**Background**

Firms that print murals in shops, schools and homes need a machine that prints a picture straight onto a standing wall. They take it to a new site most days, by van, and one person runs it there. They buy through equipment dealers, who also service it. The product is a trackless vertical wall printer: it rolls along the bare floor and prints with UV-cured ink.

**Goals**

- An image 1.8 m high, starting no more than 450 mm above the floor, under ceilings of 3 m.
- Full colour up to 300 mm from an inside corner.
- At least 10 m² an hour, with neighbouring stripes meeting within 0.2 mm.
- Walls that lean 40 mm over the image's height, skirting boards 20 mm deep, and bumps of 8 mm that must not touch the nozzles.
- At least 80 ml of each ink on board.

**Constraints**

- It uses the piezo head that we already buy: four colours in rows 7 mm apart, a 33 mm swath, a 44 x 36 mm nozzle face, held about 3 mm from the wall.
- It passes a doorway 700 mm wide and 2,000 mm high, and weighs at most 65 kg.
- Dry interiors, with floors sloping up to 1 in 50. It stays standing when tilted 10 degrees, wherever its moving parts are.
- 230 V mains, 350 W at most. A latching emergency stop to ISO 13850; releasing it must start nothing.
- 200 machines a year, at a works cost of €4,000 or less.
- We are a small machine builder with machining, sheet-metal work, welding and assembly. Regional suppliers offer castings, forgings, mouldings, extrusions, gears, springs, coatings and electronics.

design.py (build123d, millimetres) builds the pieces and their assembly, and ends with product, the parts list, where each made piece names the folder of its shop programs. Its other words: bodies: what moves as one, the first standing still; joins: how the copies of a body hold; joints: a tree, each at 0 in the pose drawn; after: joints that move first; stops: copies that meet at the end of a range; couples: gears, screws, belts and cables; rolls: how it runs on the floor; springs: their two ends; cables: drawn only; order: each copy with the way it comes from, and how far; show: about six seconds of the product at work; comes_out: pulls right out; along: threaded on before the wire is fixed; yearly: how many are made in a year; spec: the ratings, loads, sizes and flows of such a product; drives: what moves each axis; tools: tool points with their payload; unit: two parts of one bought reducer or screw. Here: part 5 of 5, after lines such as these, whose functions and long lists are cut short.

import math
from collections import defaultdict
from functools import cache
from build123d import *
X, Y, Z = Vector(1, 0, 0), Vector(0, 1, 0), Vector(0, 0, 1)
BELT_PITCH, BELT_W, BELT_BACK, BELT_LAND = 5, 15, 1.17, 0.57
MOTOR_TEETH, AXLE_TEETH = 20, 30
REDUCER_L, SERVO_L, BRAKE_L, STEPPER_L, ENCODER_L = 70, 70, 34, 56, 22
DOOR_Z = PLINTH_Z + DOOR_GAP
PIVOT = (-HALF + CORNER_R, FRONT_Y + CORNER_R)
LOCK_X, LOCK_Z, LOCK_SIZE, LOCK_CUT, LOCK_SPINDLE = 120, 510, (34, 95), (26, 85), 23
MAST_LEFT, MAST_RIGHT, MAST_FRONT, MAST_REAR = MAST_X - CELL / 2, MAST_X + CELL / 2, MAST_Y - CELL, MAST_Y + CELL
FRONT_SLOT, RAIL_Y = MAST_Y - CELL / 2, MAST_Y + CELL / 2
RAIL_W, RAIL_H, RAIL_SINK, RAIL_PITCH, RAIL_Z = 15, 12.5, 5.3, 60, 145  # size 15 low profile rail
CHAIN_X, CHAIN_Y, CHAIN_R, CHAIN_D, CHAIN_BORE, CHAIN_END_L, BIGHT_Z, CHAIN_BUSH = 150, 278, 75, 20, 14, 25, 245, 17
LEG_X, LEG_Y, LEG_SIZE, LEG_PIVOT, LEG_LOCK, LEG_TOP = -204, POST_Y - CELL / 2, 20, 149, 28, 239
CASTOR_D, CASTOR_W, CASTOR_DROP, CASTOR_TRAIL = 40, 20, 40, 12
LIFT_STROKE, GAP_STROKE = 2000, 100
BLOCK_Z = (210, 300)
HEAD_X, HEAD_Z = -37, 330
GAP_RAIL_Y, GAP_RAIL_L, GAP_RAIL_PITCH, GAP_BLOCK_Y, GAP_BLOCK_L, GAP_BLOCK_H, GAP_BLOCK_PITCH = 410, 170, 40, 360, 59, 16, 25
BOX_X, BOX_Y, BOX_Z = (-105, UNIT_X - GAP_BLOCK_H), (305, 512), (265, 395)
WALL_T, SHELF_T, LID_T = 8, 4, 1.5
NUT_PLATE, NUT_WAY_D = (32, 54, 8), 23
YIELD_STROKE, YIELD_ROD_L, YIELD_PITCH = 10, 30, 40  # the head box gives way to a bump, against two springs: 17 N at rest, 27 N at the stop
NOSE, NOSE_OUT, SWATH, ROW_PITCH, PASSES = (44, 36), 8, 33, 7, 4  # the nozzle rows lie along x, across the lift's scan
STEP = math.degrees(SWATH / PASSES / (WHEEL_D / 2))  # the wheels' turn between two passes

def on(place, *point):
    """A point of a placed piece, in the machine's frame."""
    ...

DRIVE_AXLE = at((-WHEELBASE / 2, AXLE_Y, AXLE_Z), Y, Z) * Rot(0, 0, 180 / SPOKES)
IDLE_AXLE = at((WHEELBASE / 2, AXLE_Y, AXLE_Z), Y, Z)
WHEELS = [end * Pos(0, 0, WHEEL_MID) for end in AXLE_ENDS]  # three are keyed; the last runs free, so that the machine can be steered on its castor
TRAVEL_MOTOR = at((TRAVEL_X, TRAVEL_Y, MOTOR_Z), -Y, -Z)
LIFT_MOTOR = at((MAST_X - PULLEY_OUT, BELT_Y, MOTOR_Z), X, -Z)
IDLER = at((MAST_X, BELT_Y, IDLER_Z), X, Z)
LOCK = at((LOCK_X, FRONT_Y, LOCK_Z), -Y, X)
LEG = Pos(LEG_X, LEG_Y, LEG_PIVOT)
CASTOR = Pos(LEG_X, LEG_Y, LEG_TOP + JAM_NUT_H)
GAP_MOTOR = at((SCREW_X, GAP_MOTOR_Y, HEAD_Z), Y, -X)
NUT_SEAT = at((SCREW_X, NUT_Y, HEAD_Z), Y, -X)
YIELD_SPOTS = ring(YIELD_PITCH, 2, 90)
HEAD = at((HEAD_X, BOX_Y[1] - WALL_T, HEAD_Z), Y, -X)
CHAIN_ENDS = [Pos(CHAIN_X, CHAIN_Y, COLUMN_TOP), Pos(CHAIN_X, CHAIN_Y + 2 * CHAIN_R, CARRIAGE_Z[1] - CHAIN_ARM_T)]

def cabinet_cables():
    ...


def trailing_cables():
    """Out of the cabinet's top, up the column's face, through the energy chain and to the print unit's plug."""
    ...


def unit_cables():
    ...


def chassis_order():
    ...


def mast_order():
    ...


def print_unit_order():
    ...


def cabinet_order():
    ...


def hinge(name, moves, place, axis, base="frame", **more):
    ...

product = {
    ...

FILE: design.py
    "joints": [
        hinge("travel", "drive axle", DRIVE_AXLE.position, Y),
        hinge("idle wheels", "idle axle", IDLE_AXLE.position, Y),
        hinge("free wheel", "free wheel", WHEELS[-1].position, Y, "idle axle"),
        hinge("travel pulley", "travel output", TRAVEL_MOTOR.position, Y),
        hinge("travel rotor", "travel rotor", on(TRAVEL_MOTOR, 0, 0, -REDUCER_L), Y),
        {"name": "lift", "type": "slide", "on": "frame", "moves": "carriage", "at": [MAST_LEFT - RAIL_H, RAIL_Y, sum(BLOCK_Z) / 2], "axis": Z, "range": [0, LIFT_STROKE]},
        hinge("lift pulley", "lift output", LIFT_MOTOR.position, X),
        hinge("lift rotor", "lift rotor", on(LIFT_MOTOR, 0, 0, -REDUCER_L), X),
        hinge("idler", "idler", IDLER.position, X),
        {"name": "gap", "type": "slide", "on": "carriage", "moves": "gap nut", "at": [BOX_X[1], GAP_BLOCK_Y, HEAD_Z], "axis": Y, "range": [0, GAP_STROKE]},
        {"name": "yield", "type": "slide", "on": "gap nut", "moves": "head", "at": NUT_SEAT.position, "axis": -Y, "range": [0, YIELD_STROKE], "after": {"gap": GAP_STROKE / 2}},
        hinge("gap screw", "gap screw", GAP_MOTOR.position, Y, "carriage"),
        {"name": "chain", "type": "cord", "on": "frame", "moves": "bight", "at": on(CHAIN_ENDS[0], 0, 0, -CHAIN_END_L), "axis": -Z, "range": [-LIFT_STROKE / 2, 0]},  # an energy chain's hanging bend
        hinge("door", "door", [*PIVOT, DOOR_Z], -Z, range=[0, 180], after={"lock": 90}, holds_by="hand"),
        hinge("lock", "lock handle", on(LOCK, 0, LOCK_SPINDLE, 0), Y, "door", range=[0, 90], holds_by=["Lock case-1", "Lock handle-1"]),
        {"name": "lock pin", "type": "slide", "on": "frame", "moves": "lock pin", "at": on(LEG, 0, 0, LEG_LOCK), "axis": -Y, "range": [0, 40], "comes_out": True},
        hinge("transport leg", "leg", LEG.position, -Y, range=[0, 180], after={"lock pin": 40}, holds_by=["Lock pin-1", "Transport leg-1"]),  # pinned up or down, with a degree of play; its last 15 degrees lift the chassis
        hinge("castor swivel", "castor fork", CASTOR.position, Z, "leg", after={"lock pin": 40, "transport leg": 180}),
        hinge("castor wheel", "castor wheel", on(CASTOR, 0, -CASTOR_TRAIL, CASTOR_DROP), X, "castor fork"),
    ],
    "stops": [
        {"joint": "lift", "at": 0, "between": ["Belt arm-1", "Buffer-1"]}, {"joint": "lift", "at": LIFT_STROKE, "between": ["Belt arm-1", "Buffer-2"]},
        {"joint": "gap", "at": 0, "between": ["Gap block-1", "Dowel-3"]}, {"joint": "gap", "at": GAP_STROKE, "between": ["Gap block-1", "Dowel-4"]},
        {"joint": "yield", "at": 0, "between": ["Back plate-1", "Nut plate-1"]}, {"joint": "yield", "at": YIELD_STROKE, "between": ["Dowel-5", "Nut plate-1"]},
    ],
    "springs": [{"copy": f"Yield spring-{n}", "from": ["gap nut", on(NUT_SEAT, *spot, NUT_PLATE[2])], "to": ["head", on(NUT_SEAT, *spot, YIELD_ROD_L)]} for n, spot in enumerate(YIELD_SPOTS, 1)],
    "couples": [
        {"follows": "travel pulley", "drive": "travel", "between": ["Motor pulley-1", "Axle pulley-1"], "belt": "Travel belt-1"},
        {"follows": "travel rotor", "drive": "travel pulley", "ratio": 20, "between": ["Travel rotor-1", "Travel output shaft-1"], "unit": True},
        {"follows": "lift pulley", "drive": "lift", "ratio": 360 / (MOTOR_TEETH * BELT_PITCH), "between": ["Motor pulley-2", "Belt clamp-1"], "belt": "Lift belt-1"},
        {"follows": "idler", "drive": "lift pulley", "between": ["Idler-1", "Motor pulley-2"], "belt": "Lift belt-1"},
        {"follows": "lift rotor", "drive": "lift pulley", "ratio": 5, "between": ["Lift rotor-1", "Lift output shaft-1"], "unit": True},
        {"follows": "gap screw", "drive": "gap", "ratio": -180, "between": ["Gap screw-1", "Gap nut-1"], "unit": True},
        {"follows": "chain", "drive": "lift", "ratio": -0.5, "cable": True},  # the chain's links pull, not the cable in them
    ],
    "rolls": {"along": [1, 0, 0], "wheels": [["travel", "Tread-1", "Tread-2"], ["idle wheels", "Tread-3", "Tread-4"]], "driven_by": "travel"},  # running straight, the free wheel turns with its axle
    "drives": [
        {"joint": "travel", "by": ["Travel motor-1", "Travel rotor-1"], "rated": 6, "peak": 12, "speed": 76},  # 30:1, limited by the belt; 100 mm/s
        {"joint": "lift", "by": ["Lift motor-1", "Lift rotor-1"], "rated": 190, "peak": 400, "speed": 600, "brake": True},  # 0.64 N m x 5 x 0.95 on a radius of 15.9; the peak is what the 350 W supply gives
        {"joint": "gap", "by": ["Gap motor-1", "Gap screw-1"], "rated": 100, "peak": 200, "speed": 20},
    ],
    "tools": [{"on": "Print head-1", "at": on(HEAD, 0, 0, WALL_T + NOSE_OUT), "payload_kg": 0.5}],
    # 230 V, 1.5 A: fused inlet > red rocker > mains terminals > both supplies. Earth: inlet > cabinet; supplies, door and console each have a wire and a stud there.
    # 48 V, 7.3 A: motor supply > contactor > motor fuses > lift driver (5 A on 6.3), travel driver (1.5 A on 2.5) and gap driver (0.5 A on 1). On the way down the lift driver
    # sheds up to 35 W into the braking resistor.
    # 24 V, 6.5 A: logic supply > interlock board, with a fuse for each branch > computer (2 A); main board (2 A); lamps, one lit at a time, by the contactor's
    # second pole (2.5 A); fan, contactor coil and brake (1 A). No two of that board's plugs are alike.
    # Lift and travel motors and their encoders: a power and a signal cable each from their drivers, through the deck grommet.
    # Brake: switched by the interlock board while the lift driver releases it. Stop button: one contact cuts the feed of the holding relay, the coil and the brake,
    # the other the coils' return; the main board is told, and ends the job. Only the start button picks the relay up again, through the contactor's mirror contact.
    # Gap motor, lamp rail, 24 V (8 x 0.34 mm2) and head data (two screened pairs): main board > trailing cable > GX20 plug > carriage board > head ribbon, lamps, probes, laser,
    # jog buttons, gap motor, home sensor and crash sensor, which stops the lift. The two limit sensors reach the carriage board by the GX12 plug. The main board feeds and reads the inclinometer.
    "cables": [*cabinet_cables(), *trailing_cables(), *unit_cables()],
    "order": [*chassis_order(), *mast_order(), *print_unit_order(), *cabinet_order()],
    "show": [
        {"move": {"travel": 150, "gap": 40}, "seconds": 2, "steady": True},
        {"light": True, "seconds": 0.2},
        {"move": {"lift": 1900, "gap": 55}, "seconds": 3.2, "steady": True},
        {"move": {"travel": 150 + STEP}, "seconds": 0.5},
        {"move": {"lift": 100, "gap": 40}, "seconds": 3, "steady": True},
        {"move": {"travel": 150 + 2 * STEP}, "seconds": 0.5},
    ],
    "spec": {"grams": 50000, "volts": 230, "watts": 350},
}
